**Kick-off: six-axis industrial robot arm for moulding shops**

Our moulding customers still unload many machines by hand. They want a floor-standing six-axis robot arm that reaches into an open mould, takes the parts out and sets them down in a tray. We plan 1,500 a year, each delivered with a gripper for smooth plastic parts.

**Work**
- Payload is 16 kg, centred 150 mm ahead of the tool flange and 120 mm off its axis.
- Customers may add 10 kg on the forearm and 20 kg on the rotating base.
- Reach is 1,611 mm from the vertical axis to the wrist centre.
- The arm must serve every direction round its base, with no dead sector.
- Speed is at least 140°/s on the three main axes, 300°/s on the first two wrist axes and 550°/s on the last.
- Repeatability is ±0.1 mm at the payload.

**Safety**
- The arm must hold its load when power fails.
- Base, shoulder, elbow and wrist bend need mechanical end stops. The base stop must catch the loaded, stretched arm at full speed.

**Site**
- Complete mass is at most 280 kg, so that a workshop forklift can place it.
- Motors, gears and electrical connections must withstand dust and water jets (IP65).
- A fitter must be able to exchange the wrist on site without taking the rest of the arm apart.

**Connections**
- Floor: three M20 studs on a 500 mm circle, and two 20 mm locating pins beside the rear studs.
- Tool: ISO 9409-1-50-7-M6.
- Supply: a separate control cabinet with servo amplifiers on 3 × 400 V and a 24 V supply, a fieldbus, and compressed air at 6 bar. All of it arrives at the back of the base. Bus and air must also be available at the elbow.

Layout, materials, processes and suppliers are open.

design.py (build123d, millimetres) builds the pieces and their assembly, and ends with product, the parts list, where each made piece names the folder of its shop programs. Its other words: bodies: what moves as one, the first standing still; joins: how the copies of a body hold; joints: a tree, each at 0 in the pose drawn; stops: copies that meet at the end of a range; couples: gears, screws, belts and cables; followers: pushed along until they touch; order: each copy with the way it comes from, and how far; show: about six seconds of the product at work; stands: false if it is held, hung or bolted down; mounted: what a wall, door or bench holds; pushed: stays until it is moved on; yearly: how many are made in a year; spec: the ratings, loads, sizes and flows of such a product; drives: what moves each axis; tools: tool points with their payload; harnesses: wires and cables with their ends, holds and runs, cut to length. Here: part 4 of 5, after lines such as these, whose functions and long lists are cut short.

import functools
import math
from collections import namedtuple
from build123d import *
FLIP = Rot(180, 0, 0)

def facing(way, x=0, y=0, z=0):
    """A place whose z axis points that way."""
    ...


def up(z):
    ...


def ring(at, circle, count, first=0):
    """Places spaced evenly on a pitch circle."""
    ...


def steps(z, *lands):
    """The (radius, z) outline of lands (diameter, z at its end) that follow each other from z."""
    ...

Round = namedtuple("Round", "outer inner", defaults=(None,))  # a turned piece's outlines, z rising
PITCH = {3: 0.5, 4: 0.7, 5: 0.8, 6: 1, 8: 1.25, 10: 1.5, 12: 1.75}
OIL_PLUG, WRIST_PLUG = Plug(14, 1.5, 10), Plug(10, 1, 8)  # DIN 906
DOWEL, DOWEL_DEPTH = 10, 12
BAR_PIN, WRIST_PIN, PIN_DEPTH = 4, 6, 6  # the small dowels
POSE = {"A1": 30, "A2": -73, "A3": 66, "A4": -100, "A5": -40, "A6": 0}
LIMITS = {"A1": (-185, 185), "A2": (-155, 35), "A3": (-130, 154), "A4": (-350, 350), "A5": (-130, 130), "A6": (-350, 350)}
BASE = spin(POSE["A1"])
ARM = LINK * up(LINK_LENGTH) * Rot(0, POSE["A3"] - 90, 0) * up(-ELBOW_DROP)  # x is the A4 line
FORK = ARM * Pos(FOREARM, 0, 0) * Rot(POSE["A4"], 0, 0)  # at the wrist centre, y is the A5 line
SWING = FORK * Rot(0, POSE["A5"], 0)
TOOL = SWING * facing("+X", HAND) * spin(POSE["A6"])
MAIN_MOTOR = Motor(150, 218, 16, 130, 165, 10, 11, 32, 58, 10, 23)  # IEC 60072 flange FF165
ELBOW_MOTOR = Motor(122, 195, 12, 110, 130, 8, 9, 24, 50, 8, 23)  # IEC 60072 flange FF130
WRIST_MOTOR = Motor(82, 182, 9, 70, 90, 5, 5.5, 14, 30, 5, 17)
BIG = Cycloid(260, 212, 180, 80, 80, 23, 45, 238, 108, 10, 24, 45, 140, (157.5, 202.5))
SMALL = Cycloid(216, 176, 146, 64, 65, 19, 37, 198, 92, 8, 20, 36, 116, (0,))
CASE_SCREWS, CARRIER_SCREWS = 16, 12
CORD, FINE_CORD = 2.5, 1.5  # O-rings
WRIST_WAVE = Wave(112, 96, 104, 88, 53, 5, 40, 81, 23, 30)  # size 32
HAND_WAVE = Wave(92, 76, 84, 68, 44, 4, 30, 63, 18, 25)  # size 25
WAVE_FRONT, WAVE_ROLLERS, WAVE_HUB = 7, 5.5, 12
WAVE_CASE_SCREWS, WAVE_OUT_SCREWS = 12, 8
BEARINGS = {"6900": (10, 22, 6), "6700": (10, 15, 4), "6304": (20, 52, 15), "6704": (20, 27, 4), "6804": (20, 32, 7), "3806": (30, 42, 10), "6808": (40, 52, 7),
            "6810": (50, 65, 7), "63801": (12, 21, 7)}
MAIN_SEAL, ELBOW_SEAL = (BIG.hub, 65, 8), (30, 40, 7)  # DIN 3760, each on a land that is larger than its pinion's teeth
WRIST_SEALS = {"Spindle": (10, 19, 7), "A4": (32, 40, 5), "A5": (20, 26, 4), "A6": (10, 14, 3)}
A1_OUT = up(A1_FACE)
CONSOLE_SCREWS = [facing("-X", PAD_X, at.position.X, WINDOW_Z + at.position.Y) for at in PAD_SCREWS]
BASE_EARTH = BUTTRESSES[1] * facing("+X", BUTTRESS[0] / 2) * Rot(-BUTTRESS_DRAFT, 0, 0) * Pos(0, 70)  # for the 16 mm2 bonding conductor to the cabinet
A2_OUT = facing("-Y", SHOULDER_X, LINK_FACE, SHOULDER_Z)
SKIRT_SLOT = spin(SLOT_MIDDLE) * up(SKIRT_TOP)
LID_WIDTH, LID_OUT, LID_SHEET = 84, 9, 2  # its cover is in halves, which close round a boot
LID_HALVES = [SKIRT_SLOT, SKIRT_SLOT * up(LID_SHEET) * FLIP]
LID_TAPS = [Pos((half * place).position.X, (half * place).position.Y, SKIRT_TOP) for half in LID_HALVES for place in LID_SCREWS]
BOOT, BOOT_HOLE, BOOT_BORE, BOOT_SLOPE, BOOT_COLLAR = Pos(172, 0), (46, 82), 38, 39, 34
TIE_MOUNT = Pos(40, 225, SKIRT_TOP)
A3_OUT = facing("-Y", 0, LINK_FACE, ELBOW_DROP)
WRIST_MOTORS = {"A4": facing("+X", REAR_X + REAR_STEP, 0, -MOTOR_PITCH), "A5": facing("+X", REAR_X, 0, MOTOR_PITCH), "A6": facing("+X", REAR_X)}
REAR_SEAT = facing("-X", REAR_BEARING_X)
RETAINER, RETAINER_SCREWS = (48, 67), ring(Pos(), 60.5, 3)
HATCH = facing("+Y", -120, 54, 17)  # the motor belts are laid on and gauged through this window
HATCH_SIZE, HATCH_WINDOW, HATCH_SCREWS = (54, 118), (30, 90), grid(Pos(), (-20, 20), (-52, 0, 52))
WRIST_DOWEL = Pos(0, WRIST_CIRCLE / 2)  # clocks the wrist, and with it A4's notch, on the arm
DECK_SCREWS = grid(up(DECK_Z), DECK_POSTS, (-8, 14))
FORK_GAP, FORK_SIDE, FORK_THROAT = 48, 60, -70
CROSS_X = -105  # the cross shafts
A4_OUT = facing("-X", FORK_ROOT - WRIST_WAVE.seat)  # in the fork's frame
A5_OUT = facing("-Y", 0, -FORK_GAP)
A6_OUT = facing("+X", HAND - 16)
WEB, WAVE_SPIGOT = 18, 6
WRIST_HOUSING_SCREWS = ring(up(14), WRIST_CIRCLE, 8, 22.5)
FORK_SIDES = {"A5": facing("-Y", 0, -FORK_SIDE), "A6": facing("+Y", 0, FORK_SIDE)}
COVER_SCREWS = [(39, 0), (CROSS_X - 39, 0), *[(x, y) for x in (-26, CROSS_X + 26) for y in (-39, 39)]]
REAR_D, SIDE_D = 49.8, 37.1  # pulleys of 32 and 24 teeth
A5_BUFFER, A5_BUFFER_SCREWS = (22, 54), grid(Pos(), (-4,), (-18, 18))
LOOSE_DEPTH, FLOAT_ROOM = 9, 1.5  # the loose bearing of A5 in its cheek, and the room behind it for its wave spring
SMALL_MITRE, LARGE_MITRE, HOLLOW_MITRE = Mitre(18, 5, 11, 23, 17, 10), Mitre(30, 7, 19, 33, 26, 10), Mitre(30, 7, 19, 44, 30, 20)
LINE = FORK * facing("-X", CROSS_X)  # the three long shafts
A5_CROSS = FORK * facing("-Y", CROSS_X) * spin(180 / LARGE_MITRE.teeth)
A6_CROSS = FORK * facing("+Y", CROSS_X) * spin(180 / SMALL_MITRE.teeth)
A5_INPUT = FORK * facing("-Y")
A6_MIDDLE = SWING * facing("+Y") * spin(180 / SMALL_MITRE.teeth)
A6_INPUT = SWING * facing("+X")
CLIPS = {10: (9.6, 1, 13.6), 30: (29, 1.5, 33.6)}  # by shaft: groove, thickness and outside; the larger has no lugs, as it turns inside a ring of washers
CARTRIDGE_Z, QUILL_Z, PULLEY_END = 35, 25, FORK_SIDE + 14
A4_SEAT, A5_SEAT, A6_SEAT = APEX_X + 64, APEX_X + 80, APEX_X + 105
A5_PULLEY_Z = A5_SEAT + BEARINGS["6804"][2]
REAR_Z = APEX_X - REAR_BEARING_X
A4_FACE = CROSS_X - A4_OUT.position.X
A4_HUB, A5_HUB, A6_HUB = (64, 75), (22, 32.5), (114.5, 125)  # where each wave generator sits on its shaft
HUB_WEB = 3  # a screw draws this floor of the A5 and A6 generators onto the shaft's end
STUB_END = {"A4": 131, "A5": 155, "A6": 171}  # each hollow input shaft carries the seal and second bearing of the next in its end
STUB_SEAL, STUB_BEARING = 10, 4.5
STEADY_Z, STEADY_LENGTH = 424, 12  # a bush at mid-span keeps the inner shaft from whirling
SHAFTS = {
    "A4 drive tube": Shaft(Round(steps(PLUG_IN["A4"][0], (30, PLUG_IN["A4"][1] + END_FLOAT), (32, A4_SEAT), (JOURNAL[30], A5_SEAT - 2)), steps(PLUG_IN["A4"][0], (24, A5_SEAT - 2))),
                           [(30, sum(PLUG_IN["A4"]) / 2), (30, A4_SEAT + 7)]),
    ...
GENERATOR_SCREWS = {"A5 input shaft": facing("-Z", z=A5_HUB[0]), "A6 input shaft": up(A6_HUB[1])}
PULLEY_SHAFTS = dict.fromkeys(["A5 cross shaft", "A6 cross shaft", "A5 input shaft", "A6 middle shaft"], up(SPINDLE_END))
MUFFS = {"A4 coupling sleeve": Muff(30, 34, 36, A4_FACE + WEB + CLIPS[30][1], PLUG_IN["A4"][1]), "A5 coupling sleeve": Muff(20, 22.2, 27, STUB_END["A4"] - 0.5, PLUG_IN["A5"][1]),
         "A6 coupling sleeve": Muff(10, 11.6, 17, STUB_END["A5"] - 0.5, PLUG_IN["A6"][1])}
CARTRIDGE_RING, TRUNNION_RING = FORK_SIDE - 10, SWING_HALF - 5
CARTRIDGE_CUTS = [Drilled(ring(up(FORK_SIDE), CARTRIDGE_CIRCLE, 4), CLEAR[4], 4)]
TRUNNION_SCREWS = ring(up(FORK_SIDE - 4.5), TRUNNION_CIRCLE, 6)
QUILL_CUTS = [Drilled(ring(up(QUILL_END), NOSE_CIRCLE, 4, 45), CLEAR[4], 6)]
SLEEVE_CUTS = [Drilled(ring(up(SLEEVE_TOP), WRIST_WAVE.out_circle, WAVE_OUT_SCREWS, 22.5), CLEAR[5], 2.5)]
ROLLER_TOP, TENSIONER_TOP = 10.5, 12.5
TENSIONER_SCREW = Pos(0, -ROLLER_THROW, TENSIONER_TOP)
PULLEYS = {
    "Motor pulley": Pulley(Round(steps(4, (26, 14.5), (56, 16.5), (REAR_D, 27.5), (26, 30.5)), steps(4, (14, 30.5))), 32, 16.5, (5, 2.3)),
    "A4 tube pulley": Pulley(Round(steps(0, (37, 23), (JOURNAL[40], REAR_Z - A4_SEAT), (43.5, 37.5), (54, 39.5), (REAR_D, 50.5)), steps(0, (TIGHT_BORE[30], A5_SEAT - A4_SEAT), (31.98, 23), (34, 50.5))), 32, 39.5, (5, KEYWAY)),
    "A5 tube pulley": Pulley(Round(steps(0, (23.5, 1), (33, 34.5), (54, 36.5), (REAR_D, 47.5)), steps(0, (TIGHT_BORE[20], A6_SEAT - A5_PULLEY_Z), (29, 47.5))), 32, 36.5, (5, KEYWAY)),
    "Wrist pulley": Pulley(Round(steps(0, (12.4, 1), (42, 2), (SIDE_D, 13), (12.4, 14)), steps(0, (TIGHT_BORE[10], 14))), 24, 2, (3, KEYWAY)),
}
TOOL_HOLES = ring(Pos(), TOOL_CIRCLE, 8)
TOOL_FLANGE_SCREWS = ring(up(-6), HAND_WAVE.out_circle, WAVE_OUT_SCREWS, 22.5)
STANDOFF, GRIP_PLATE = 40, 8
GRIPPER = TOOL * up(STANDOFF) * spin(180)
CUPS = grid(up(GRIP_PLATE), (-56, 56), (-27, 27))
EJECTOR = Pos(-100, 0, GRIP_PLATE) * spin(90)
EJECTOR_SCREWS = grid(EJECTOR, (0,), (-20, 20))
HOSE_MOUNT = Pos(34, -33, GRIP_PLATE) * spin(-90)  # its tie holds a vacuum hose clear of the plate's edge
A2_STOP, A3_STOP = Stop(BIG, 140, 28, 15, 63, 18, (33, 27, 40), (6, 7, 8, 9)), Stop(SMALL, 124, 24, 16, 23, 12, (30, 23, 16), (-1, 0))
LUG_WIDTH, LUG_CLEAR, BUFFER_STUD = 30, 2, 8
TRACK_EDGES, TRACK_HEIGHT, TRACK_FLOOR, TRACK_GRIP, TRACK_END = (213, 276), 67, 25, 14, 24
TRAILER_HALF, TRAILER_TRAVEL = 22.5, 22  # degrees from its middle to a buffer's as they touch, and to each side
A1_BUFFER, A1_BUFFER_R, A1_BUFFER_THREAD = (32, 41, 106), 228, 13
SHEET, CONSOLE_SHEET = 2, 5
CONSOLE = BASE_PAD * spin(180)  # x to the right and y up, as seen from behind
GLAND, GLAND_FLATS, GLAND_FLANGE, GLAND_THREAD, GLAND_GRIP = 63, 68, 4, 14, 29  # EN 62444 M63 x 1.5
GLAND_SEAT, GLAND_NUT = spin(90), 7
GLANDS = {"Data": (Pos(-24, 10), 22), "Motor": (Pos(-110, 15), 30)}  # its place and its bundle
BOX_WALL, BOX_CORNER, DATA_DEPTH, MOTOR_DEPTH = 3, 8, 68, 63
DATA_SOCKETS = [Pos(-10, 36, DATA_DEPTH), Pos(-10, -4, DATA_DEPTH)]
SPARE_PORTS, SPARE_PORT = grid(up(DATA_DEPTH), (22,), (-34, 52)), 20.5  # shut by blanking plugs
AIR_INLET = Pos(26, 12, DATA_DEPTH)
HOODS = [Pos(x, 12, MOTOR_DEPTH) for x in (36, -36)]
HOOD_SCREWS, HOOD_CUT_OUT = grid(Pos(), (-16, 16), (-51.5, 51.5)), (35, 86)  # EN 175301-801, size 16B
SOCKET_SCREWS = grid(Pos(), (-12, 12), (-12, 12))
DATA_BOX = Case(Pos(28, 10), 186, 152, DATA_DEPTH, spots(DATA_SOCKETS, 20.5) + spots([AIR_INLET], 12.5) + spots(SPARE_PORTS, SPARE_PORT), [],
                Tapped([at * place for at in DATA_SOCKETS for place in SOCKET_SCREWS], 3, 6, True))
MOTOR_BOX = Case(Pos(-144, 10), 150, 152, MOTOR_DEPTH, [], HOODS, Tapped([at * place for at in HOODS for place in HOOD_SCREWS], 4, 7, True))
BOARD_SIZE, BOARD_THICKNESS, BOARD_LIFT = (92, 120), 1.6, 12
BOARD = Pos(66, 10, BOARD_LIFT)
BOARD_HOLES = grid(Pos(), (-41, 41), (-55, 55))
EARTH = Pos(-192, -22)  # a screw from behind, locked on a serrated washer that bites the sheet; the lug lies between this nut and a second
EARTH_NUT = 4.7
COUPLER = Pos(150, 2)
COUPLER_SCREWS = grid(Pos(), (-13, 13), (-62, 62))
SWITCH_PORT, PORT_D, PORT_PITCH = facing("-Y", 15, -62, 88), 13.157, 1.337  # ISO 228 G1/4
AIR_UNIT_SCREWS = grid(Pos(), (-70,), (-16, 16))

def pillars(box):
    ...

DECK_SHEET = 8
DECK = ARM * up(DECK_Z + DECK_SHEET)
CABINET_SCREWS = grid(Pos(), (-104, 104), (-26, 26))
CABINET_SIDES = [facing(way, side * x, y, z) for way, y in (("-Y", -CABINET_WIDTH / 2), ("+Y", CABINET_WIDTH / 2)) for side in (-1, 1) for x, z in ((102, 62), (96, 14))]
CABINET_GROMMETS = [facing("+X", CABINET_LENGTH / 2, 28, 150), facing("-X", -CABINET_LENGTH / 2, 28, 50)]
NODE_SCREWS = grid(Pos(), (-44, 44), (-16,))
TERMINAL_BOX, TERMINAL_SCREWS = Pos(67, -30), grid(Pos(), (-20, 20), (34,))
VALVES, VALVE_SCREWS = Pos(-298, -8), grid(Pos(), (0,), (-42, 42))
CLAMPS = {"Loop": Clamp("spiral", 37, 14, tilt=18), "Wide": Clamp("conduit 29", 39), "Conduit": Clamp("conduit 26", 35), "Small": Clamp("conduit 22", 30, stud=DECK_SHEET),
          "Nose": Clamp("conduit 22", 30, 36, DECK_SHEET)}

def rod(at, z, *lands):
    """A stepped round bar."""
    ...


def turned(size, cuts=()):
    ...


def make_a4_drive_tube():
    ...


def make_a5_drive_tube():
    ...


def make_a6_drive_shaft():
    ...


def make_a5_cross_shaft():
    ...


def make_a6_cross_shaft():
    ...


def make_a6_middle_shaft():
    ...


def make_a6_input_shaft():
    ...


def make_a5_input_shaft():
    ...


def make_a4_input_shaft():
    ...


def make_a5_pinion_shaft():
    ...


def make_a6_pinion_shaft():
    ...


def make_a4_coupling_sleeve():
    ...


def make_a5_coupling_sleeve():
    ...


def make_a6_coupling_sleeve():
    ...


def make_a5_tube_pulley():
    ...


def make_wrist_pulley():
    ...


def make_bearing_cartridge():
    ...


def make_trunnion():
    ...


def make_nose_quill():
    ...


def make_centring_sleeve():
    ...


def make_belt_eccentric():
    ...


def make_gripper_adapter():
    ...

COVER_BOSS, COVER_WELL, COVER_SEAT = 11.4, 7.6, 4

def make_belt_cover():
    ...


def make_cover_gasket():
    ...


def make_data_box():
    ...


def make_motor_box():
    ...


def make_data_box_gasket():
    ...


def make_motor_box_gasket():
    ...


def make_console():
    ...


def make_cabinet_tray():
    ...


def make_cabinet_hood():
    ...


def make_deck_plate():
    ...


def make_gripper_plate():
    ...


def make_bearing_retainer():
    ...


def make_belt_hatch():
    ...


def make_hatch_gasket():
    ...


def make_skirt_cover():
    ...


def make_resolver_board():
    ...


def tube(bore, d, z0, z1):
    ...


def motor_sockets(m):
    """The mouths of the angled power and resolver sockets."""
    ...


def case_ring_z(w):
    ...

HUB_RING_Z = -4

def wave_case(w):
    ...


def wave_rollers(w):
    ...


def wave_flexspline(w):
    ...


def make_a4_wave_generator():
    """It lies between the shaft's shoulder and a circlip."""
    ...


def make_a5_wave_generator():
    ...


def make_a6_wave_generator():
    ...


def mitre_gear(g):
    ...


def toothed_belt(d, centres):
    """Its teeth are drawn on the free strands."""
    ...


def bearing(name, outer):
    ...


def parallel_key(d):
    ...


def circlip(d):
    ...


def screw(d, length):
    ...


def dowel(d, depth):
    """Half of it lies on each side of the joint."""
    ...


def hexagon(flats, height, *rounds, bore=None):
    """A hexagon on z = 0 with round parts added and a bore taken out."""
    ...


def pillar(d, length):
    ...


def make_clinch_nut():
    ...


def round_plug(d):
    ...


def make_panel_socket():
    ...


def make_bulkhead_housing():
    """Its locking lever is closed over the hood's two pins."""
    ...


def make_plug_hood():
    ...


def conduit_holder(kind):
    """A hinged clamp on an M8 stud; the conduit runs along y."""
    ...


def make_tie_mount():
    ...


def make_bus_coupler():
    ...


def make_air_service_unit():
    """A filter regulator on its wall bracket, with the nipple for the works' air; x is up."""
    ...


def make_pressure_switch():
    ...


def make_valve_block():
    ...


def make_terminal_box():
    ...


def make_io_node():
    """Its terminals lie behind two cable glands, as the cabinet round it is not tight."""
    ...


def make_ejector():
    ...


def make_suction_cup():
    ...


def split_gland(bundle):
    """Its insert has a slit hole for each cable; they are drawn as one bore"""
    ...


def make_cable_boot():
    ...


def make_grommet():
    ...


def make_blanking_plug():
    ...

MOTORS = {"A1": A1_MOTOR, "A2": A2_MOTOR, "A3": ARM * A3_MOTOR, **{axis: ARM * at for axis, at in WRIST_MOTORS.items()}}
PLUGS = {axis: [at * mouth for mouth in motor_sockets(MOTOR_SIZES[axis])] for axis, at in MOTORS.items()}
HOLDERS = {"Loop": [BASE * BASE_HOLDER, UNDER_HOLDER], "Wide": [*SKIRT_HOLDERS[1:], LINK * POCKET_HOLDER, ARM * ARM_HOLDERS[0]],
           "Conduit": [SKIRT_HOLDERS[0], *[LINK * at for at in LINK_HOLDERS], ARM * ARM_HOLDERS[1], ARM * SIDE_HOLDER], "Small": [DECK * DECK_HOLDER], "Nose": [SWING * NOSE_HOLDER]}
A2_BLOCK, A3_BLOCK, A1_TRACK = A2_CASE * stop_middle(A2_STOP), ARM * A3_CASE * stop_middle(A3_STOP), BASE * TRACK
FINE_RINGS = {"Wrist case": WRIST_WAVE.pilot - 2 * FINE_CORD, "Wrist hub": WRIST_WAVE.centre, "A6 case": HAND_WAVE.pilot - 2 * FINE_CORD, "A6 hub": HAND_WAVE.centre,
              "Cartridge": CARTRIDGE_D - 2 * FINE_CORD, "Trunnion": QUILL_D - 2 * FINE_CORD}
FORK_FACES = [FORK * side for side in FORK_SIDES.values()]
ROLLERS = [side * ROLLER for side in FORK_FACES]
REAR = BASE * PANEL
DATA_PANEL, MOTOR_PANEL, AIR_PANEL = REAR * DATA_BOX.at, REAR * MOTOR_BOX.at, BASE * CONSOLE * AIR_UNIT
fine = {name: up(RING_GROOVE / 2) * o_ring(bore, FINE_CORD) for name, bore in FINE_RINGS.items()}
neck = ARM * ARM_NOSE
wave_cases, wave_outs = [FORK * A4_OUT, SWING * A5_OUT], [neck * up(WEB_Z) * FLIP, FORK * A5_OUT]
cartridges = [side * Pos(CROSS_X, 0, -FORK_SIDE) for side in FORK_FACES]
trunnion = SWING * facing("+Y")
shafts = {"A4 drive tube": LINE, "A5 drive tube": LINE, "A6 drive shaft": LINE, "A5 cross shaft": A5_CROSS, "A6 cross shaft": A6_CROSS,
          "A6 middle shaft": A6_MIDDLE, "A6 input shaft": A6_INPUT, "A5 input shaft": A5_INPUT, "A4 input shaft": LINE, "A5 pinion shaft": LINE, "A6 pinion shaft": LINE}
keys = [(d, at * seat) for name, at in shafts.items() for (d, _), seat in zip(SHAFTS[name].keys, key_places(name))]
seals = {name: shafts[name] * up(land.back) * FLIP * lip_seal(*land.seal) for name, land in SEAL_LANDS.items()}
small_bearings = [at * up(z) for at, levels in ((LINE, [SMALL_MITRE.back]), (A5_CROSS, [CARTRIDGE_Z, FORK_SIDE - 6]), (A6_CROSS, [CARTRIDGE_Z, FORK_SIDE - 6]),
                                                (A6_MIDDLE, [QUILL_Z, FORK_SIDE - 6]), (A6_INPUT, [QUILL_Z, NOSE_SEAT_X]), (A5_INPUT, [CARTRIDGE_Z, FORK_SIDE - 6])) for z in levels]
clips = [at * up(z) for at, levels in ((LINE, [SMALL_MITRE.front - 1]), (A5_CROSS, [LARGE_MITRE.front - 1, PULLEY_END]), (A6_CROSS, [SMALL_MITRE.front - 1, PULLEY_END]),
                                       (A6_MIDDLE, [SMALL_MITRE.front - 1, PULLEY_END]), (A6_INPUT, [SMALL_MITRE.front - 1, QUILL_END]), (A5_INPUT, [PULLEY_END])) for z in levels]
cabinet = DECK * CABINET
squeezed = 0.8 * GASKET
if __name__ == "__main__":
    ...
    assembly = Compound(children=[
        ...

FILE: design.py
        LINE * up(A5_PULLEY_Z) * make_a5_tube_pulley(),  # A5 tube pulley-1
        ARM * REAR_SEAT * make_bearing_retainer(),  # Bearing retainer-1
        *[ARM * REAR_SEAT * at * up(SHEET) * screw(3, 8) for at in RETAINER_SCREWS],  # Retainer screw
        ARM * HATCH * make_hatch_gasket(),  # Hatch gasket-1
        ARM * HATCH * up(squeezed) * make_belt_hatch(),  # Belt hatch-1
        *[ARM * HATCH * at * up(squeezed + SHEET) * screw(4, 10) for at in HATCH_SCREWS],  # Hatch screw
        LINE * make_a4_input_shaft(),  # A4 input shaft-1
        LINE * make_a5_pinion_shaft(),  # A5 pinion shaft-1
        LINE * make_a6_pinion_shaft(),  # A6 pinion shaft-1
        LINE * make_a4_coupling_sleeve(),  # A4 coupling sleeve-1
        LINE * make_a5_coupling_sleeve(),  # A5 coupling sleeve-1
        LINE * make_a6_coupling_sleeve(),  # A6 coupling sleeve-1
        *[LINE * up(z) * circlip(30) for z in (A4_HUB[0] - CLIPS[30][1], A4_FACE + WEB)],  # Large circlip
        seals["A4 input shaft"],  # A4 lip seal-1
        seals["A5 pinion shaft"],  # A5 lip seal-1
        seals["A6 pinion shaft"],  # A6 lip seal-1
        *[seals[f"{name} shaft"] for name in ("A5 cross", "A6 cross", "A6 middle", "A5 input")],  # Spindle lip seal
        *[at * up(CARTRIDGE_RING) * fine["Cartridge"] for at in cartridges],  # Cartridge O-ring
        trunnion * up(TRUNNION_RING) * fine["Trunnion"],  # Trunnion O-ring-1
        LINE * make_a4_drive_tube(),  # A4 drive tube-1
        LINE * make_a5_drive_tube(),  # A5 drive tube-1
        LINE * make_a6_drive_shaft(),  # A6 drive shaft-1
        LINE * up(STEADY_Z) * turned(Round(steps(0, (14.04, STEADY_LENGTH)), steps(0, (12.2, STEADY_LENGTH)))),  # Steady bush-1
        A5_CROSS * make_a5_cross_shaft(),  # A5 cross shaft-1
        A6_CROSS * make_a6_cross_shaft(),  # A6 cross shaft-1
        A6_MIDDLE * make_a6_middle_shaft(),  # A6 middle shaft-1
        A6_INPUT * make_a6_input_shaft(),  # A6 input shaft-1
        A5_INPUT * make_a5_input_shaft(),  # A5 input shaft-1
        *[at * parallel_key(20) for d, at in keys if d > 10],  # Wide key
        *[at * parallel_key(10) for d, at in keys if d == 10],  # Small key
        *[at * circlip(10) for at in clips],  # Small circlip
        LINE * mitre_gear(HOLLOW_MITRE),  # A5 bevel pinion-1
        A5_CROSS * mitre_gear(LARGE_MITRE),  # A5 bevel gear-1
        *[at * mitre_gear(SMALL_MITRE) for at in (LINE, A6_CROSS, A6_MIDDLE, A6_INPUT)],  # A6 bevel gear
        *[at * bearing("6900", False) for at in small_bearings],  # Bearing 6900 inner
        *[at * bearing("6900", True) for at in small_bearings],  # Bearing 6900 outer
        LINE * up(HOLLOW_MITRE.back) * bearing("6304", False),  # Bearing 6304 inner-1
        LINE * up(HOLLOW_MITRE.back) * bearing("6304", True),  # Bearing 6304 outer-1
        LINE * up(REAR_Z) * FLIP * bearing("6808", False),  # Bearing 6808 inner-1
        LINE * up(REAR_Z) * FLIP * bearing("6808", True),  # Bearing 6808 outer-1
        LINE * up(A5_SEAT) * bearing("6804", False),  # Bearing 6804 inner-1
        LINE * up(A5_SEAT) * bearing("6804", True),  # Bearing 6804 outer-1
        LINE * up(A4_FACE + WEB) * FLIP * bearing("3806", False),  # Bearing 3806 inner-1
        LINE * up(A4_FACE + WEB) * FLIP * bearing("3806", True),  # Bearing 3806 outer-1
        LINE * up(STUB_END["A4"] - STUB_BEARING) * bearing("6704", False),  # Bearing 6704 inner-1
        LINE * up(STUB_END["A4"] - STUB_BEARING) * bearing("6704", True),  # Bearing 6704 outer-1
        LINE * up(STUB_END["A5"] - STUB_BEARING) * bearing("6700", False),  # Bearing 6700 inner-1
        LINE * up(STUB_END["A5"] - STUB_BEARING) * bearing("6700", True),  # Bearing 6700 outer-1
        trunnion * up(FORK_SIDE - LOOSE_DEPTH) * bearing("6810", False),  # Bearing 6810 inner-1
        trunnion * up(FORK_SIDE - LOOSE_DEPTH) * bearing("6810", True),  # Bearing 6810 outer-1
        trunnion * up(FORK_SIDE - LOOSE_DEPTH - FLOAT_ROOM) * tube(58, 64.5, 0, FLOAT_ROOM),  # Wave spring-1
        *[at * make_bearing_cartridge() for at in cartridges],  # Bearing cartridge
        *[at * seat * screw(4, 12) for at in cartridges for seat in CARTRIDGE_CUTS[0].places],  # Cartridge screw
        trunnion * make_trunnion(),  # Trunnion-1
        *[trunnion * seat * screw(4, 20) for seat in TRUNNION_SCREWS],  # Trunnion screw
        A6_INPUT * make_nose_quill(),  # Nose quill-1
        *[A6_INPUT * seat * screw(4, 12) for seat in QUILL_CUTS[0].places],  # Quill screw
        A5_INPUT * make_centring_sleeve(),  # Centring sleeve-1
        *[at * up(FORK_SIDE) * make_wrist_pulley() for at in (A5_CROSS, A6_CROSS)],  # Wrist pulley
        *[at * up(PULLEY_END) * FLIP * make_wrist_pulley() for at in (A5_INPUT, A6_MIDDLE)],  # Wrist pulley
        *[at * Pos(CROSS_X / 2, 0, 2.5) * toothed_belt(SIDE_D, -CROSS_X) for at in FORK_FACES],  # Wrist belt
        *[at * make_belt_eccentric() for at in ROLLERS],  # Belt eccentric
        *[at * up(ROLLER_TOP) * FLIP * bearing("63801", False) for at in ROLLERS],  # Bearing 63801 inner
        *[at * up(ROLLER_TOP) * FLIP * bearing("63801", True) for at in ROLLERS],  # Bearing 63801 outer
        *[at * TENSIONER_SCREW * screw(3, 20) for at in ROLLERS],  # Eccentric screw
        *[at * make_cover_gasket() for at in FORK_FACES],  # Cover gasket
        *[at * up(squeezed) * make_belt_cover() for at in FORK_FACES],  # Belt cover
        *[at * Pos(*spot, squeezed + COVER_SEAT) * screw(4, 12) for at in FORK_FACES for spot in COVER_SCREWS],  # Cover screw

        *[at * wave_case(WRIST_WAVE) for at in wave_cases],  # Wrist circular spline
        *[at * wave_rollers(WRIST_WAVE) for at in wave_cases],  # Wrist cross rollers
        *[at * wave_flexspline(WRIST_WAVE) for at in wave_outs],  # Wrist flexspline
        FORK * A4_OUT * make_a4_wave_generator(),  # A4 wave generator-1
        FORK * A5_OUT * make_a5_wave_generator(),  # A5 wave generator-1
        *[at * up(case_ring_z(WRIST_WAVE)) * fine["Wrist case"] for at in wave_cases],  # Wrist case O-ring
        *[at * up(HUB_RING_Z) * fine["Wrist hub"] for at in wave_outs],  # Wrist hub O-ring
        SWING * A6_OUT * wave_case(HAND_WAVE),  # A6 circular spline-1
        SWING * A6_OUT * wave_rollers(HAND_WAVE),  # A6 cross rollers-1
        SWING * A6_OUT * wave_flexspline(HAND_WAVE),  # A6 flexspline-1
        SWING * A6_OUT * make_a6_wave_generator(),  # A6 wave generator-1
        SWING * A6_OUT * up(case_ring_z(HAND_WAVE)) * fine["A6 case"],  # A6 case O-ring-1
        SWING * A6_OUT * up(HUB_RING_Z) * fine["A6 hub"],  # A6 hub O-ring-1

        *[shafts[name] * end * up(HUB_WEB) * screw(4, 10) for name, end in GENERATOR_SCREWS.items()],  # Generator screw
        *[at * screw(4, 25) for case in wave_cases for at in ring(case * up(-WAVE_FRONT), WRIST_WAVE.circle, WAVE_CASE_SCREWS, 15)],  # Spline screw
        *[at * screw(4, 20) for at in ring(SWING * A6_OUT * up(-WAVE_FRONT), HAND_WAVE.circle, WAVE_CASE_SCREWS, 15)],  # A6 spline screw
        *[at * tube(5.3, 15, 0, 1.2) for at in ring(wave_outs[0] * up(WEB), WRIST_WAVE.out_circle, WAVE_OUT_SCREWS, 22.5)],  # Bearing washer
        *[at * screw(5, 30) for at in ring(wave_outs[0] * up(WEB + 1.2), WRIST_WAVE.out_circle, WAVE_OUT_SCREWS, 22.5)],  # A4 output screw
        *[A5_INPUT * at * screw(5, 16) for at in SLEEVE_CUTS[0].places],  # A5 output screw
        *[TOOL * at * screw(4, 16) for at in TOOL_FLANGE_SCREWS],  # A6 output screw
        *[neck * at * screw(6, 25) for at in WRIST_HOUSING_SCREWS],  # Wrist screw
        neck * WRIST_DOWEL * dowel(WRIST_PIN, PIN_DEPTH),  # Wrist dowel-1

        TOOL * TOOL_HOLES[0] * up(-6) * rod(Pos(), 0, (6, 12)),  # Flange dowel-1
        TOOL * make_gripper_adapter(),  # Gripper adapter-1
        GRIPPER * make_gripper_plate(),  # Gripper plate-1
        *[GRIPPER * at * up(GRIP_PLATE) * screw(6, 55) for at in TOOL_HOLES[1::2]],  # Gripper screw
        *[GRIPPER * at * make_suction_cup() for at in CUPS],  # Suction cup
        GRIPPER * EJECTOR * make_ejector(),  # Ejector-1
        *[GRIPPER * at * up(4) * screw(5, 12) for at in EJECTOR_SCREWS],  # Ejector screw

        BASE * CONSOLE * make_console(),  # Console-1
        *[BASE * at * up(CONSOLE_SHEET) * screw(8, 16) for at in CONSOLE_SCREWS],  # Console screw
        REAR * GLANDS["Data"][0] * GLAND_SEAT * split_gland(GLANDS["Data"][1]),  # Data gland-1
        REAR * GLANDS["Motor"][0] * GLAND_SEAT * split_gland(GLANDS["Motor"][1]),  # Motor gland-1
        *[REAR * at * GLAND_SEAT * up(-CONSOLE_SHEET - GLAND_NUT) * hexagon(GLAND_FLATS, GLAND_NUT, bore=rod(Pos(), 0, (GLAND, GLAND_NUT))) for at, _ in GLANDS.values()],  # Gland nut
        *[REAR * BOARD * at * up(-BOARD_LIFT) * pillar(3, BOARD_LIFT) for at in BOARD_HOLES],  # Board standoff
        REAR * BOARD * make_resolver_board(),  # Resolver board-1
        *[REAR * BOARD * at * up(BOARD_THICKNESS) * screw(3, 6) for at in BOARD_HOLES],  # Board screw
        *[DATA_PANEL * at * pillar(4, DATA_BOX.depth - BOX_WALL) for at in pillars(DATA_BOX)],  # Data box pillar
        *[MOTOR_PANEL * at * pillar(4, MOTOR_BOX.depth - BOX_WALL) for at in pillars(MOTOR_BOX)],  # Motor box pillar
        REAR * EARTH * up(-CONSOLE_SHEET) * FLIP * screw(5, 20),  # Earth stud-1
        *[REAR * EARTH * up(z) * tube(5.3, 10, 0, 1) for z in (0, EARTH_NUT + 2)],  # Earth lock washer
        *[REAR * EARTH * up(z) * hexagon(8, EARTH_NUT, bore=rod(Pos(), 0, (5, EARTH_NUT))) for z in (1, EARTH_NUT + 3)],  # Earth nut
        BASE * BASE_EARTH * tube(8.4, 18, 0, 2),  # Bonding washer-1
        BASE * BASE_EARTH * up(2) * screw(8, 16),  # Bonding screw-1
        DATA_PANEL * make_data_box_gasket(),  # Data box gasket-1
        MOTOR_PANEL * make_motor_box_gasket(),  # Motor box gasket-1
        DATA_PANEL * make_data_box(),  # Data box-1
        MOTOR_PANEL * make_motor_box(),  # Motor box-1
        *[REAR * box.at * at * up(box.depth) * screw(4, 10) for box in (DATA_BOX, MOTOR_BOX) for at in pillars(box)],  # Box screw
        DATA_PANEL * DATA_SOCKETS[0] * make_panel_socket(),  # Panel socket-1
        DATA_PANEL * DATA_SOCKETS[1] * make_panel_socket(),  # Switch socket-1
        *[DATA_PANEL * at * seat * up(3) * screw(3, 8) for at in DATA_SOCKETS for seat in SOCKET_SCREWS],  # Socket screw
        DATA_PANEL * AIR_INLET * hexagon(17, 5, rod(Pos(), -16, (12, 0), (14, 16)), bore=rod(Pos(), -16, (6, 16))),  # Air bulkhead-1
        DATA_PANEL * AIR_INLET * up(-BOX_WALL - 6) * hexagon(18, 6, bore=rod(Pos(), 0, (12, 6))),  # Bulkhead nut-1
        *[DATA_PANEL * at * make_blanking_plug() for at in SPARE_PORTS],  # Blanking plug
        MOTOR_PANEL * HOODS[0] * make_bulkhead_housing(),  # Connector housing-1
        MOTOR_PANEL * HOODS[1] * make_bulkhead_housing(),  # Bus connector housing-1
        MOTOR_PANEL * HOODS[0] * make_plug_hood(),  # Connector hood-1
        MOTOR_PANEL * HOODS[1] * make_plug_hood(),  # Bus connector hood-1
        *[MOTOR_PANEL * at * seat * up(4) * screw(4, 10) for at in HOODS for seat in HOOD_SCREWS],  # Connector screw
        REAR * COUPLER * make_bus_coupler(),  # Bus coupler-1
        AIR_PANEL * make_air_service_unit(),  # Air service unit-1
        AIR_PANEL * make_pressure_switch(),  # Pressure switch-1
        *[at * seat * up(5) * screw(5, 10) for at, seats in ((REAR * COUPLER, COUPLER_SCREWS), (AIR_PANEL, AIR_UNIT_SCREWS)) for seat in seats],  # Console unit screw
        *[at * round_plug(23) for at in (*PLUGS["A1"], *PLUGS["A2"], *PLUGS["A3"], *[DATA_PANEL * at * up(20) for at in DATA_SOCKETS])],  # Plug M23
        *[at * round_plug(17) for axis in WRIST_MOTORS for at in PLUGS[axis]],  # Plug M17
        *[at * conduit_holder("Loop") for at in HOLDERS["Loop"]],  # Loop holder
        *[at * conduit_holder("Wide") for at in HOLDERS["Wide"]],  # Wide holder
        *[at * conduit_holder("Conduit") for at in HOLDERS["Conduit"]],  # Conduit holder
        *[at * conduit_holder("Small") for at in HOLDERS["Small"]],  # Small holder
        *[at * conduit_holder("Nose") for at in HOLDERS["Nose"]],  # Nose holder
        *[at * make_tie_mount() for at in (TIE_MOUNT, GRIPPER * HOSE_MOUNT)],  # Tie mount
        *[at * make_skirt_cover() for at in LID_HALVES],  # Skirt cover
        *[at * up(LID_SHEET) * screw(5, 12) for at in LID_TAPS],  # Skirt screw
        SKIRT_SLOT * BOOT * make_cable_boot(),  # Cable boot-1

        DECK * up(-DECK_SHEET) * make_deck_plate(),  # Deck plate-1
        *[ARM * at * up(DECK_SHEET) * screw(8, 20) for at in DECK_SCREWS],  # Deck screw
        cabinet * make_cabinet_tray(),  # Cabinet tray-1
        *[cabinet * at * up(SHEET) * screw(5, 10) for at in CABINET_SCREWS],  # Tray screw
        cabinet * up(SHEET) * make_io_node(),  # IO node-1
        *[cabinet * at * up(SHEET + 4) * screw(5, 12) for at in NODE_SCREWS],  # Node screw
        *[cabinet * at * make_grommet() for at in CABINET_GROMMETS],  # Grommet
        cabinet * make_cabinet_hood(),  # Cabinet hood-1
        *[cabinet * at * screw(4, 8) for at in CABINET_SIDES],  # Hood screw
        *[cabinet * at * up(-2 * SHEET) * FLIP * make_clinch_nut() for at in CABINET_SIDES],  # Clinch nut
        DECK * TERMINAL_BOX * make_terminal_box(),  # Terminal box-1
        DECK * VALVES * make_valve_block(),  # Valve block-1
        *[DECK * at * seat * up(4) * screw(5, 12) for at, seats in ((TERMINAL_BOX, TERMINAL_SCREWS), (VALVES, VALVE_SCREWS)) for seat in seats],  # Deck unit screw
    ])

# ---------------------------------------------------------------- Parts list


def of(name, *numbers):
    return [f"{name}-{k}" for k in numbers]


def run(name, first, last):
    return of(name, *range(first, last + 1))


def one(*names):
    return [f"{name}-1" for name in names]


def point(at, x=0, y=0, z=0):
    return [round(v, 3) for v in (at * Pos(x, y, z)).position]


def way(at, x=0, y=0, z=1):
    return [round(v, 6) for v in (at * Pos(x, y, z)).position - at.position]


def thread(at, d, length, male=True, pitch=None):
    """From the place down its z axis."""
    return {"male": male, "d": d, "pitch": pitch or PITCH[d], "from": point(at), "to": point(at, z=-length)}


def bought(name, finish, grams, material="steel", threads=()):
    return {"bought": name, "finish": finish, "grams": grams, "material": material, **({"threads": list(threads)} if threads else {})}


WHITE, BLACK, PALE = "#e9e9e7 paint", "#1c1c1e paint", "#c4cfd2 paint"
# The A356 castings are solution treated and aged to T6 before machining.
CAST, BAR, SHAFT_STEEL, SHEET_STEEL, SHEET_ALLOY = "aluminium A356", "aluminium 6061-T6", "alloy steel 42CrMo4", "steel DC01", "aluminium 5052-H32"
MADE = {
    "Base frame": (CAST, BLACK),
    **dict.fromkeys(["Rotating column", "Link arm", "Arm housing", "Wrist housing", "Wrist fork", "Swing housing"], (CAST, WHITE)),
    **dict.fromkeys([*SHAFTS, *MUFFS, "Tool flange", "Trunnion", "Centring sleeve"], (SHAFT_STEEL, "steel")),
    **dict.fromkeys([*PULLEYS, "Bearing cartridge", "Nose quill"], ("aluminium 7075-T6", "aluminium")),
    **dict.fromkeys(["A2 stop block", "A3 stop block", "Gauge bar"], (BAR, WHITE)),
    "Trailing stop": ("steel C45", "zinc steel"), "A1 stop lug": ("steel C45", BLACK), "Notch post": ("steel C45", "zinc steel"),
    **dict.fromkeys(["Main clamp ring", "Elbow clamp ring"], ("wear steel 450 HB", "zinc steel")),
    "A1 stop track": (CAST, BLACK), "Bearing retainer": (SHEET_STEEL, "zinc steel"), **dict.fromkeys(["Belt hatch", "Skirt cover"], (SHEET_ALLOY, WHITE)),
    **dict.fromkeys(["Gripper adapter", "Gripper plate"], (BAR, "#58595c paint")),
    **dict.fromkeys(["Cabinet tray", "Cabinet hood"], (SHEET_ALLOY, "#dcdcde paint")),
    "Console": (SHEET_STEEL, BLACK), "Motor box": ("aluminium A380", BLACK), "Data box": ("aluminium A380", PALE), "Deck plate": (BAR, "aluminium"),
    "Belt cover": ("PA6-GF30", "#e9e9e7 plastic"), **dict.fromkeys(["Cover gasket", "Hatch gasket"], ("rubber NBR", "black rubber")), "Resolver board": ("FR4", "green plastic"),
    "Belt eccentric": (SHAFT_STEEL, "steel"), **dict.fromkeys(["Data box gasket", "Motor box gasket"], ("foam", "black rubber")),
    "A1 stop keeper": ("structural steel S355", "zinc steel"),
}
# The screws of the drives are of grade 10.9 and go in with thread locker, which also seals the threads that pass through a wall.
SCREWS = {
    "Main motor screw": "M10x30", "Main case screw": "M10x30", "Column screw": "M10x50", "Shoulder screw": "M10x60", "A2 stop screw": "M10x55",
    "Elbow motor screw": "M8x25", "Elbow case screw": "M8x25", "Elbow screw": "M8x55", "A3 stop screw": "M8x50", "Wrist motor screw": "M5x20", "End screw": "M6x12",
    "Cartridge screw": "M4x12", "Trunnion screw": "M4x20", "Quill screw": "M4x12", "Cover screw": "M4x12", "Spline screw": "M4x25", "A4 output screw": "M5x30",
    "A5 output screw": "M5x16", "A6 output screw": "M4x16", "Wrist screw": "M6x25", "Gripper screw": "M6x55", "Ejector screw": "M5x12", "Console screw": "M8x16",
    "Board screw": "M3x6", "Box screw": "M4x10", "Socket screw": "M3x8", "Connector screw": "M4x10", "Console unit screw": "M5x10", "Deck screw": "M8x20",
    "Tray screw": "M5x10", "Node screw": "M5x12", "Hood screw": "M4x8", "Input gear screw": "M6x25", "Deck unit screw": "M5x12", "Eccentric screw": "M3x20",
    "Track screw": "M10x35", "Lug screw": "M8x30", "Buffer screw": "M4x10", "Gauge screw": "M5x20", "Retainer screw": "M3x8", "Hatch screw": "M4x10",
    "Skirt screw": "M5x12", "Earth stud": "M5x20", "Bonding screw": "M8x16", "Generator screw": "M4x10", "A6 spline screw": "M4x20", "A1 buffer screw": "M8x35",
    "Keeper screw": "M8x25",
}
MOTOR_PARTS = ("stator", "rotor", "brake", "resolver")


def motor_pieces(kind, m, rating, brake, grams):
    name = f"AC servo motor {rating}, 400 V, with 24 V holding brake of {brake} N m, resolver and thermal protector in the winding"
    threads = {"stator": [thread(mouth, m.plug, 10, pitch=1) for mouth in motor_sockets(m)], "rotor": [thread(up(m.reach), 6, 14, False)]}
    return {f"{kind} motor {part}": bought(name, BLACK if part == "stator" else "steel", mass, threads=threads.get(part, ())) for part, mass in zip(MOTOR_PARTS, grams)}


def cycloid_pieces(kind, axes, c, rating, grams):
    name = f"two-stage cycloidal reducer {rating}, ratio 125, with hardened and ground input gear"
    taps = [thread(at, c.screw, 2 * c.screw, False) for at in ring(Pos(), c.out_circle, CARRIER_SCREWS, 15)]
    parts = [f"{kind} reducer {part}" for part in ("case", "carrier", "bearing", "crank", "disc")] + [f"{axis} input gear" for axis in axes]
    return {part: bought(name, WHITE if part == parts[0] else "steel", mass, threads=taps if part == parts[1] else ()) for part, mass in zip(parts, grams)}


WAVE_PARTS = ("circular spline", "cross rollers", "flexspline")


def wave_pieces(kind, axes, w, rating, grams, case="steel"):
    name = f"short-cup strain wave reducer {rating}, for oil, with sealed cross-roller output"
    taps = [thread(at, w.out_screw, WAVE_HUB, False) for at in ring(Pos(), w.out_circle, WAVE_OUT_SCREWS, 22.5)]
    parts = [f"{kind} {part}" for part in WAVE_PARTS] + [f"{axis} wave generator" for axis in axes]
    return {part: bought(name, case if part == parts[0] else "steel", mass, threads=taps if part == parts[2] else ()) for part, mass in zip(parts, grams)}


def pillar_piece(d, length, grams):
    return bought(f"hexagon spacer M{d} x {length}, male and female", "zinc steel", grams, threads=[thread(Pos(), d, CONSOLE_SHEET - 0.2), thread(up(length), d, 2 * d + 1, False)])


PIECES = {
    **{name: {"folder": name.lower().replace(" ", "_"), "material": material, "finish": finish} for name, (material, finish) in MADE.items()},
    **{name: {"bought": f"ISO4762 {size}", "finish": "zinc steel"} for name, size in SCREWS.items()},
    **motor_pieces("Main", MAIN_MOTOR, "3 kW, 9 N m, 3300 rpm", 20, (9200, 3400, 1300, 200)),
    **motor_pieces("Elbow", ELBOW_MOTOR, "1.6 kW, 4.6 N m, 3300 rpm", 9, (5300, 2000, 800, 150)),
    **motor_pieces("Wrist", WRIST_MOTOR, "0.6 kW, 1.3 N m, 5200 rpm", 2.5, (2200, 750, 300, 80)),
    **cycloid_pieces("Main", ("A1", "A2"), BIG, "1100 N m", (7200, 6200, 700, 500, 1300, 600, 460)),
    **cycloid_pieces("Elbow", ("A3",), SMALL, "600 N m", (4000, 3400, 400, 280, 700, 470)),
    **wave_pieces("Wrist", ("A4", "A5"), WRIST_WAVE, "size 32, ratio 80, 89 N m, peak 213 N m", (690, 35, 450, 230, 270), WHITE),
    **wave_pieces("A6", ("A6",), HAND_WAVE, "size 25, ratio 50, 27 N m, peak 69 N m", (380, 25, 260, 170)),
    **{f"Bearing 6900 {part}": {"bought": "BEARING 6900"} for part in ("inner", "outer")},
    **{f"Bearing {name} {part}": bought("{} ball bearing {}, {} x {} x {}".format(kind, name, *BEARINGS[name]), "steel", round(share * grams, 1))
       for name, kind, grams in (("6304", "open", 145), ("6804", "sealed", 18), ("6808", "sealed", 33), ("6810", "sealed", 52), ("63801", "sealed", 9), ("6704", "sealed", 6),
                                 ("6700", "sealed", 2), ("3806", "sealed double-row angular-contact", 38)) for part, share in (("inner", 0.3), ("outer", 0.7))},
    **{f"{name} O-ring": {"bought": f"ORING {bore:g}x{FINE_CORD}", "material": "rubber NBR"} for name, bore in FINE_RINGS.items()},
    **{f"{name} lip seal": bought("radial shaft seal {} x {} x {}".format(*size), "black rubber", grams, "rubber FKM") for (name, size), grams in zip(WRIST_SEALS.items(), (2, 3, 1.2, 0.4))},
    "Wave spring": bought("wave spring washer for a 65 mm bearing, free height 3, 150 N", "blackened steel", 4, "spring steel"),
    "Bearing washer": bought("large washer ISO 7093 M5", "zinc steel", 1.4), "Dowel": {"bought": f"ISO2338 {DOWEL}x{2 * DOWEL_DEPTH}"},
    **{f"{kind} {part} O-ring": {"bought": f"ORING {bore}x{CORD}", "material": "rubber NBR"}
       for kind, c in (("Main", BIG), ("Elbow", SMALL)) for part, bore in (("case", c.pilot + 2), ("carrier", c.spigot + 4))},
    "Main lip seal": bought("radial shaft seal DIN 3760 {} x {} x {}".format(*MAIN_SEAL), "black rubber", 22, "rubber FKM"),
    "Elbow lip seal": bought("radial shaft seal DIN 3760 {} x {} x {}".format(*ELBOW_SEAL), "black rubber", 8, "rubber FKM"),
    "Anchor washer": {"bought": "ISO7089 M20"}, "Anchor stud": {"bought": "ROD M20x96"}, "Anchor nut": {"bought": "ISO4032 M20"},
    **{f"{name} dowel": {"bought": f"ISO2338 {d}x{2 * PIN_DEPTH}"} for name, d in (("Gauge", BAR_PIN), ("Wrist", WRIST_PIN))},
    "Stop dowel": bought(f"hardened dowel pin ISO 8734 {DOWEL} m6 x {2 * DOWEL_DEPTH}", "steel", 14.5),
    "Diamond pin": bought(f"hardened diamond locating pin, shank {DOWEL} s6 x {DOWEL_DEPTH}, head {DOWEL} e8 x {DOWEL_DEPTH}", "steel", 11.5),
    "Flange dowel": {"bought": "ISO2338 6x12"}, "Bulkhead nut": {"bought": "ISO4035 M12"},
    "Bonding washer": bought("toothed contact washer M8 for protective bonding", "zinc steel", 2.5),
    "Earth nut": {"bought": "ISO4032 M5"}, "Earth lock washer": bought("serrated lock washer DIN 6798 5.3", "zinc steel", 0.3),
    "Clinch nut": {"bought": "CLINCH M4"},
    **{f"{name} gland": bought(f"multi-cable gland M63, IP66, with flat seal and slit insert for eight {kind}, tightened from the front by four screws", "aluminium", 160, "aluminium",
                               [thread(Pos(), GLAND, GLAND_THREAD, pitch=1.5)]) for name, kind in zip(GLANDS, ("4 to 7 mm leads", "4 to 11 mm leads and contact sheet for their screens"))},
    "Gland nut": bought("lock nut M63 x 1.5 with earthing teeth", "chrome", 52, "brass", [thread(up(GLAND_NUT), GLAND, GLAND_NUT, False, 1.5)]),
    "Cable boot": bought("slit oblique cable boot for a 38 mm bundle", "black rubber", 22, "rubber EPDM"),
    "End washer": bought("large washer ISO 7094 M6", "zinc steel", 5),
    "Wide key": bought("low parallel key 5 x 3 x 10", "steel", 1), "Small key": bought("parallel key DIN 6885 3 x 3 x 8", "steel", 0.5),
    "Small circlip": {**bought("circlip DIN 471 10 x 1", "blackened steel", 0.4, "spring steel"), "flexible": True},
    "Large circlip": bought("shaft snap ring SW 30, section 2.3 x 1.5, a circlip without lugs", "blackened steel", 2.6, "spring steel"),
    "A5 bevel pinion": bought("hardened and lapped mitre gear, module 1.5, 30 teeth, bore 20", "steel", 85),
    "A5 bevel gear": bought("hardened and lapped mitre gear, module 1.5, 30 teeth, bore 10", "steel", 90),
    "A6 bevel gear": bought("hardened and lapped mitre gear, module 1.5, 18 teeth, bore 10", "steel", 25),
    "Motor belt": bought("toothed belt 335-5M-9", "black rubber", 12, "rubber CR"), "Wrist belt": bought("toothed belt 330-5M-9", "black rubber", 12, "rubber CR"),
    "Shaft coupling": bought("keyed sleeve coupling 14 / 10", "steel", 105),
    **{f"{axis} buffer": bought("polyurethane stop buffer 92 Shore A, {} x {} x {}, on a steel plate with M6 stud".format(*stop.buffer), "black rubber", grams, threads=[thread(Pos(), 6, BUFFER_STUD)])
       for axis, stop, grams in (("A2", A2_STOP, 58), ("A3", A3_STOP, 25))},
    "A1 buffer": bought("polyurethane stop buffer 92 Shore A, {} x {} x {}, on a 6 mm steel plate with M8 nut".format(*A1_BUFFER), "black rubber", 215, "TPU",
                        [thread(FLIP, 8, A1_BUFFER_THREAD, False)]),
    "A5 buffer": bought("polyurethane stop buffer 92 Shore A, {} x {} x 15, on a steel plate".format(*A5_BUFFER), "#55575a rubber", 35),
    **{name: bought(f"taper oil plug DIN 906 M{size.thread} x {size.pitch}, coated with sealant", "zinc steel", grams, threads=[thread(Pos(), size.thread, size.length, pitch=size.pitch)])
       for name, size, grams in (("Oil plug", OIL_PLUG, 9), ("Wrist oil plug", WRIST_PLUG, 4))},
    "Sealing washer": bought("bonded sealing washer 6.7 x 10 x 1", "zinc steel", 0.4),
    "Steady bush": bought("plain bush 12 x 14 x 12 of high-speed bearing polymer, greased", "black plastic", 0.8, "PPS-GF40"),
    "Gauge cartridge": bought("mastering gauge cartridge M8 with sprung pin and cap", "zinc steel", 16, threads=[thread(Pos(), 8, 8)]),
    **{f"Plug M{d}": bought(f"round plug M{d}", "chrome", grams, "zinc", [thread(Pos(), d, 9, False, 1)]) for d, grams in ((23, 110), (17, 55))},
    **{name: bought(f"flange socket M23, {insert}", "chrome", 50, "zinc", [thread(up(20), 23, 10, pitch=1)]) for name, insert in (("Panel socket", "12 pins"), ("Switch socket", "6 sockets"))},
    # Pins at X30 and sockets at X60, in other patterns and with code pins: neither hood enters the other housing.
    **{f"{name} {part}": bought(f"heavy-duty connector 16B, {insert}, with code pins, housing and hood", "#8d9094 paint", grams, "aluminium")
       for name, insert in (("Connector", "40 pins and earth, 500 V 16 A"), ("Bus connector", "16 sockets, 16 A")) for part, grams in (("housing", 230), ("hood", 330))},
    "Air bulkhead": bought("push-in bulkhead union M12 for 6 mm hose", "#d2622a plastic", 25, "brass", [thread(Pos(), 12, 16)]),
    "Board standoff": pillar_piece(3, BOARD_LIFT, 1.5), "Data box pillar": pillar_piece(4, DATA_BOX.depth - BOX_WALL, 22), "Motor box pillar": pillar_piece(4, MOTOR_BOX.depth - BOX_WALL, 19),
    **{f"{kind} holder": bought(f"hinged {'swivel' if c.tilt else 'conduit'} clamp {c.d} on an M8 post {c.foot} high", "black plastic", grams, "PA6", [thread(Pos(), 8, c.stud)])
       for (kind, c), grams in zip(CLAMPS.items(), (40, 38, 35, 20, 30))},
    "Tie mount": bought("cable tie mount on an M8 stud", "black plastic", 2, "PA6", [thread(Pos(), 8, 10)]),
    "Bus coupler": bought("fieldbus coupler IP65, 24 V", "black plastic", 320, "PBT-GF30"),
    "Air service unit": bought("filter regulator G1/4, 10 bar", "#2b2c2f paint", 640, "aluminium", [thread(SWITCH_PORT, PORT_D, 15, False, PORT_PITCH)]),
    "Pressure switch": bought("pressure switch 24 V, 1 to 10 bar, on a G1/4 nipple", "#9a9da1 paint", 260, "aluminium", [thread(SWITCH_PORT, PORT_D, 12, pitch=PORT_PITCH)]),
    "Valve block": bought("manifold of three 5/2 solenoid valves with spring return, 24 V 1 W, spare ports plugged", "#2b2c2f paint", 560, "aluminium"),
    "Terminal box": bought("terminal box IP65 64 x 56 x 137", "#c9c5c2 plastic", 330, "PC"),
    "IO node": bought("fieldbus input and output node IP65, 24 V 3 W, with two cable glands", "grey plastic", 480, "PC"),
    "Grommet": bought("cable grommet for a 12 mm hole", "black rubber", 1, "rubber EPDM"),
    "Blanking plug": bought("blind grommet for a 20 mm hole", "#b4babd rubber", 3, "rubber EPDM"),
    "Ejector": bought("vacuum ejector with blow-off, four ports", "black plastic", 130, "aluminium"),
    "Suction cup": bought("bellows suction cup 30 on an M8 stem with a port for 4 mm hose", "#3a3b3e plastic", 25, "aluminium", [thread(Pos(), 8, GRIP_PLATE)]),
}

# ---------------------------------------------------------------- Bodies, joints and drives


def motor(kind, k, parts=MOTOR_PARTS):
    return [f"{kind} motor {part}-{k}" for part in parts]


def motor_case(kind, k):
    return motor(kind, k, ("stator", "brake", "resolver"))


def reducer_case(kind, k):
    return [f"{kind} reducer case-{k}", *run(f"{kind} reducer bearing", 2 * k - 1, 2 * k)]


def reducer_carrier(kind, k):
    return [f"{kind} reducer carrier-{k}", *run(f"{kind} reducer crank", 3 * k - 2, 3 * k), *run(f"{kind} reducer disc", 2 * k - 1, 2 * k)]


def rings(name, k=1):
    return [f"Bearing {name} inner-{k}", f"Bearing {name} outer-{k}"]


def gauge_bar(k):
    return [f"Gauge bar-{k}", f"Gauge screw-{k}", *run("Gauge dowel", 2 * k - 1, 2 * k)]


# The four bevel shafts: body, shaft, gear, housing, place, and the first of its two bearings and circlips.
SPINDLES = [
    ("A5 cross", "A5 cross shaft-1", "A5 bevel gear-1", "Bearing cartridge-1", A5_CROSS, 2), ("A6 cross", "A6 cross shaft-1", "A6 bevel gear-2", "Bearing cartridge-2", A6_CROSS, 4),
    ("A6 middle", "A6 middle shaft-1", "A6 bevel gear-3", "Trunnion-1", A6_MIDDLE, 6), ("A6 input", "A6 input shaft-1", "A6 bevel gear-4", "Nose quill-1", A6_INPUT, 8),
]
BODIES = {
    "base": ["Base frame-1"],
    "column": [*one("Rotating column", "Main carrier O-ring"), *reducer_carrier("Main", 1), *reducer_case("Main", 2), "Main case O-ring-2", *run("Main lip seal", 1, 2),
               *motor_case("Main", 1), *motor_case("Main", 2), *run("Main motor screw", 1, 8), *run("Main case screw", 17, 28), *run("Column screw", 1, 12), *one("A2 stop block", "Main clamp ring", "A1 stop lug"),
               *run("Lug screw", 1, 2), *run("Stop dowel", 3, 4), "Diamond pin-1", *run("Dowel", 1, 2), *gauge_bar(1),
               *run("A2 stop screw", 1, 4), *run("A2 buffer", 1, 2), *run("Oil plug", 2, 4), *run("Gauge cartridge", 1, 2), *run("Plug M23", 1, 4), *run("Wide holder", 1, 2), "Conduit holder-1", "Loop holder-2",
               *one("Tie mount", "Cable boot"), *run("Skirt cover", 1, 2), *run("Skirt screw", 1, 6)],
    "link": ["Link arm-1", *reducer_carrier("Main", 2), *reducer_carrier("Elbow", 1), "Main carrier O-ring-2", "Elbow carrier O-ring-1", *run("Shoulder screw", 1, 12),
             *run("Elbow screw", 1, 12), *run("Conduit holder", 2, 3), "Wide holder-3", "Main clamp ring-2", "Elbow clamp ring-1", *run("Diamond pin", 2, 3)],
    "arm": [*one("Arm housing", "Wrist housing", "Elbow case O-ring", "Elbow lip seal", "A3 stop block", "Bearing 6808 outer", "Wrist flexspline", "Deck plate", "Cabinet tray",
                 "Cabinet hood", "IO node", "Terminal box", "Valve block", "Bearing 3806 outer", "Bearing retainer", "Belt hatch", "Hatch gasket", "A4 lip seal", "Wrist hub O-ring"),
            *run("Retainer screw", 1, 3), *run("Hatch screw", 1, 6), *run("Bearing washer", 1, 8), "Dowel-3", "Wrist dowel-1", *gauge_bar(2),
            *reducer_case("Elbow", 1), *motor_case("Elbow", 1), *[part for k in (1, 2, 3) for part in motor_case("Wrist", k)], *run("Elbow motor screw", 1, 4),
            *run("Elbow case screw", 1, 14), *run("A3 stop screw", 1, 2), *run("A3 buffer", 1, 2), "Oil plug-5", "Gauge cartridge-3", *run("Wrist motor screw", 1, 12),
            *run("Motor belt", 1, 2), *run("A4 output screw", 1, 8), *run("Wrist screw", 1, 8), *run("Plug M23", 5, 6), *run("Plug M17", 1, 6), *run("Conduit holder", 4, 5),
            "Wide holder-4", "Small holder-1", *run("Deck screw", 1, 4), *run("Tray screw", 1, 4), *run("Node screw", 1, 2), *run("Grommet", 1, 2), *run("Hood screw", 1, 8),
            *run("Clinch nut", 1, 8), *run("Deck unit screw", 1, 4)],
    "fork": [*one("Wrist fork", "Wrist circular spline", "Wrist cross rollers", "Centring sleeve", "Bearing 6304 outer", "Bearing 6810 outer", "Wave spring", "Wrist case O-ring"), "Wrist flexspline-2",
             "Wrist hub O-ring-2", *run("Cartridge O-ring", 1, 2), *of("Spindle lip seal", 1, 2, 4), *run("Wrist oil plug", 1, 2), *run("Bearing 6900 outer", 10, 11),
             *run("A5 buffer", 1, 2), *run("Buffer screw", 1, 4), *gauge_bar(3),
             *run("Spline screw", 1, 12), *run("A5 output screw", 1, 8), *run("Bearing cartridge", 1, 2), *run("Cartridge screw", 1, 8), *run("Bearing 6900 outer", 2, 5),
             *run("Wrist belt", 1, 2), *run("Cover gasket", 1, 2), *run("Belt cover", 1, 2), *run("Cover screw", 1, 12), *run("Gauge cartridge", 4, 5),
             *run("Belt eccentric", 1, 2), *run("Bearing 63801 inner", 1, 2), *run("Eccentric screw", 1, 2)],
    "swing": [*one("Swing housing", "Trunnion", "Nose quill", "Bearing 6810 inner", "A6 circular spline", "A6 cross rollers"), "Wrist circular spline-2", "Wrist cross rollers-2",
              *one("Trunnion O-ring", "A6 case O-ring"), "Wrist case O-ring-2", "Spindle lip seal-3", *run("Wrist oil plug", 3, 4), *gauge_bar(4), *run("A6 spline screw", 1, 12),
              *run("Spline screw", 13, 24), *run("Trunnion screw", 1, 6), *run("Quill screw", 1, 4), *run("Bearing 6900 outer", 6, 9), "Gauge cartridge-6", "Nose holder-1"],
    "flange": [*one("Tool flange", "A6 flexspline", "A6 hub O-ring", "Flange dowel", "Gripper adapter", "Gripper plate", "Ejector"), *run("A6 output screw", 1, 8), *run("Gripper screw", 1, 4),
               *run("Suction cup", 1, 4), *run("Ejector screw", 1, 2), "Tie mount-2"],
    "A1 rotor": one("Main motor rotor", "A1 input gear", "Sealing washer", "Input gear screw"),
    "A2 rotor": ["Main motor rotor-2", "A2 input gear-1", "Sealing washer-2", "Input gear screw-2"],
    "A3 rotor": ["Elbow motor rotor-1", "A3 input gear-1", "Sealing washer-3", "Input gear screw-3"],
    **{f"A{k + 3} rotor": [f"{name}-{k}" for name in ("Wrist motor rotor", "Motor pulley", "End washer", "End screw")] for k in (1, 2)},
    "A4 shaft": [*one("A4 drive tube", "A4 tube pulley", "A4 coupling sleeve", "A4 input shaft", "A4 wave generator", "Bearing 6808 inner", "Bearing 6804 outer", "Bearing 3806 inner",
                      "Bearing 6704 outer", "A5 lip seal"), *run("Large circlip", 1, 2), *of("Wide key", 1, 2, 5, 6)],
    "A5 shaft": [*one("A5 drive tube", "A5 tube pulley", "A5 coupling sleeve", "A5 pinion shaft", "A5 bevel pinion", "Bearing 6304 inner", "Bearing 6804 inner", "Bearing 6704 inner",
                      "Bearing 6900 outer", "Bearing 6700 outer", "A6 lip seal", "Steady bush"), *of("Wide key", 3, 4, 7, 8)],
    "A6 shaft": [*one("A6 drive shaft", "A6 coupling sleeve", "A6 pinion shaft", "A6 bevel gear", "Bearing 6900 inner", "Bearing 6700 inner", "Small circlip", "Shaft coupling"),
                 "Wrist motor rotor-3", *of("Small key", 1, 2, 13, 14)],

    **{body: [shaft, gear, *driven, *of("Bearing 6900 inner", k, k + 1), *of("Small circlip", k, k + 1), *of("Small key", k + 1, k + 2)]
       for (body, shaft, gear, _, _, k), driven in zip(SPINDLES, (*[of("Wrist pulley", n) for n in (1, 2, 4)], ["A6 wave generator-1", "Generator screw-2"]))},
    "A5 input": [*one("A5 input shaft", "A5 wave generator", "Generator screw"), *run("Bearing 6900 inner", 10, 11), "Wrist pulley-3", *run("Small key", 11, 12), "Small circlip-10"],
    "A5 roller": ["Bearing 63801 outer-1"],
    "A6 roller": ["Bearing 63801 outer-2"],
    "A1 trailer": ["Trailing stop-1"],
}
PRESSED = [
    *[pair for name, seats in (("6804", ("A5 drive tube", "A4 tube pulley")), ("3806", ("A4 input shaft", "Wrist housing")), ("6304", ("A5 pinion shaft", "Wrist fork")),
                               ("6704", ("A5 pinion shaft", "A4 input shaft")), ("6900", ("A6 pinion shaft", "A5 bevel pinion")), ("6700", ("A6 pinion shaft", "A5 pinion shaft")),
                               ("6808", ("A4 tube pulley",)), ("6810", ("Trunnion",))) for pair in zip(rings(name), one(*seats))],
    *[pair for n in (10, 11) for pair in zip(rings("6900", n), one("A5 input shaft", "Centring sleeve"))],
    *zip(run("Spindle lip seal", 1, 4), [*run("Bearing cartridge", 1, 2), *one("Trunnion", "Centring sleeve")]),
    one("A4 lip seal", "Wrist housing"), one("A5 lip seal", "A4 input shaft"), one("A6 lip seal", "A5 pinion shaft"), one("A4 tube pulley", "A4 drive tube"), one("Notch post", "Base frame"),
    *zip(run("Diamond pin", 1, 3), ["Rotating column-1", *of("Link arm", 1, 1)]), *zip(run("Dowel", 1, 3), [*of("Main reducer case", 2, 2), "Elbow reducer case-1"]),
    *zip(run("Stop dowel", 1, 4), [*of("Base frame", 1, 1), *of("A1 stop lug", 1, 1)]), one("Wrist dowel", "Arm housing"),
    *[(pin, casting) for k, casting in enumerate(one("Rotating column", "Arm housing", "Wrist fork", "Swing housing"), 1) for pin in gauge_bar(k)[2:]],
    *zip(run("Wrist pulley", 1, 4), one(*PULLEY_SHAFTS)), one("A5 tube pulley", "A5 drive tube"), *[(gear, shaft) for _, shaft, gear, *_ in SPINDLES[:3]],
    *[pair for _, shaft, _, housing, _, k in SPINDLES for n in (k, k + 1) for pair in zip(rings("6900", n), (shaft, housing))],
    *zip(run("Bearing 63801 inner", 1, 2), run("Belt eccentric", 1, 2)),
    one("Steady bush", "A5 drive tube"), one("A5 bevel pinion", "A5 pinion shaft"), one("Flange dowel", "Tool flange"), one("Elbow lip seal", "Arm housing"),
    *[(nut, "Cabinet tray-1") for nut in run("Clinch nut", 1, 8)],
    ("Shaft coupling-1", "Wrist motor rotor-3"), *[(f"Main lip seal-{k}", "Rotating column-1") for k in (1, 2)],
]


def hinge(name, on, at, moves=None):
    limits = {"range": [limit - POSE[name] for limit in LIMITS[name]]} if moves else {}
    return {"name": name, "type": "hinge", "on": on, "moves": moves or name, "at": point(at), "axis": way(at), **limits}


# The ranges are the controller's. A1, A2, A3 and A5 meet their buffers 3 to 4 degrees further on.
JOINTS = [
    hinge("A1", "base", A1_OUT * FLIP, "column"), hinge("A2", "column", A2_OUT * FLIP, "link"), hinge("A3", "link", ARM * A3_OUT * FLIP, "arm"),
    hinge("A4", "arm", FORK * A4_OUT * FLIP, "fork"), hinge("A5", "fork", FORK * facing("+Y"), "swing"), hinge("A6", "swing", SWING * A6_OUT, "flange"),
    *[hinge(f"{axis} rotor", on, MOTORS[axis]) for axis, on in (("A1", "column"), ("A2", "column"), ("A3", "arm"), ("A4", "arm"), ("A5", "arm"))],
    hinge("A4 shaft", "arm", LINE * up(REAR_Z) * FLIP), hinge("A5 shaft", "fork", LINE * up(HOLLOW_MITRE.back)), hinge("A6 shaft", "fork", LINE * up(SMALL_MITRE.back)),
    *[hinge(body, on, at * up(FORK_SIDE - 6)) for (body, _, _, _, at, _), on in zip(SPINDLES, ("fork", "fork", "swing", "swing"))],
    hinge("A5 input", "fork", A5_INPUT * up(FORK_SIDE - 6)),
    *[hinge(f"{axis} roller", "fork", at * up(7)) for axis, at in zip(FORK_SIDES, ROLLERS)],
    {**hinge("A1 trailer", "base", A1_TRACK * up(TRACK_FLOOR)), "range": [-TRAILER_TRAVEL, TRAILER_TRAVEL]},  # it slides in its greased track, under the keeper
]
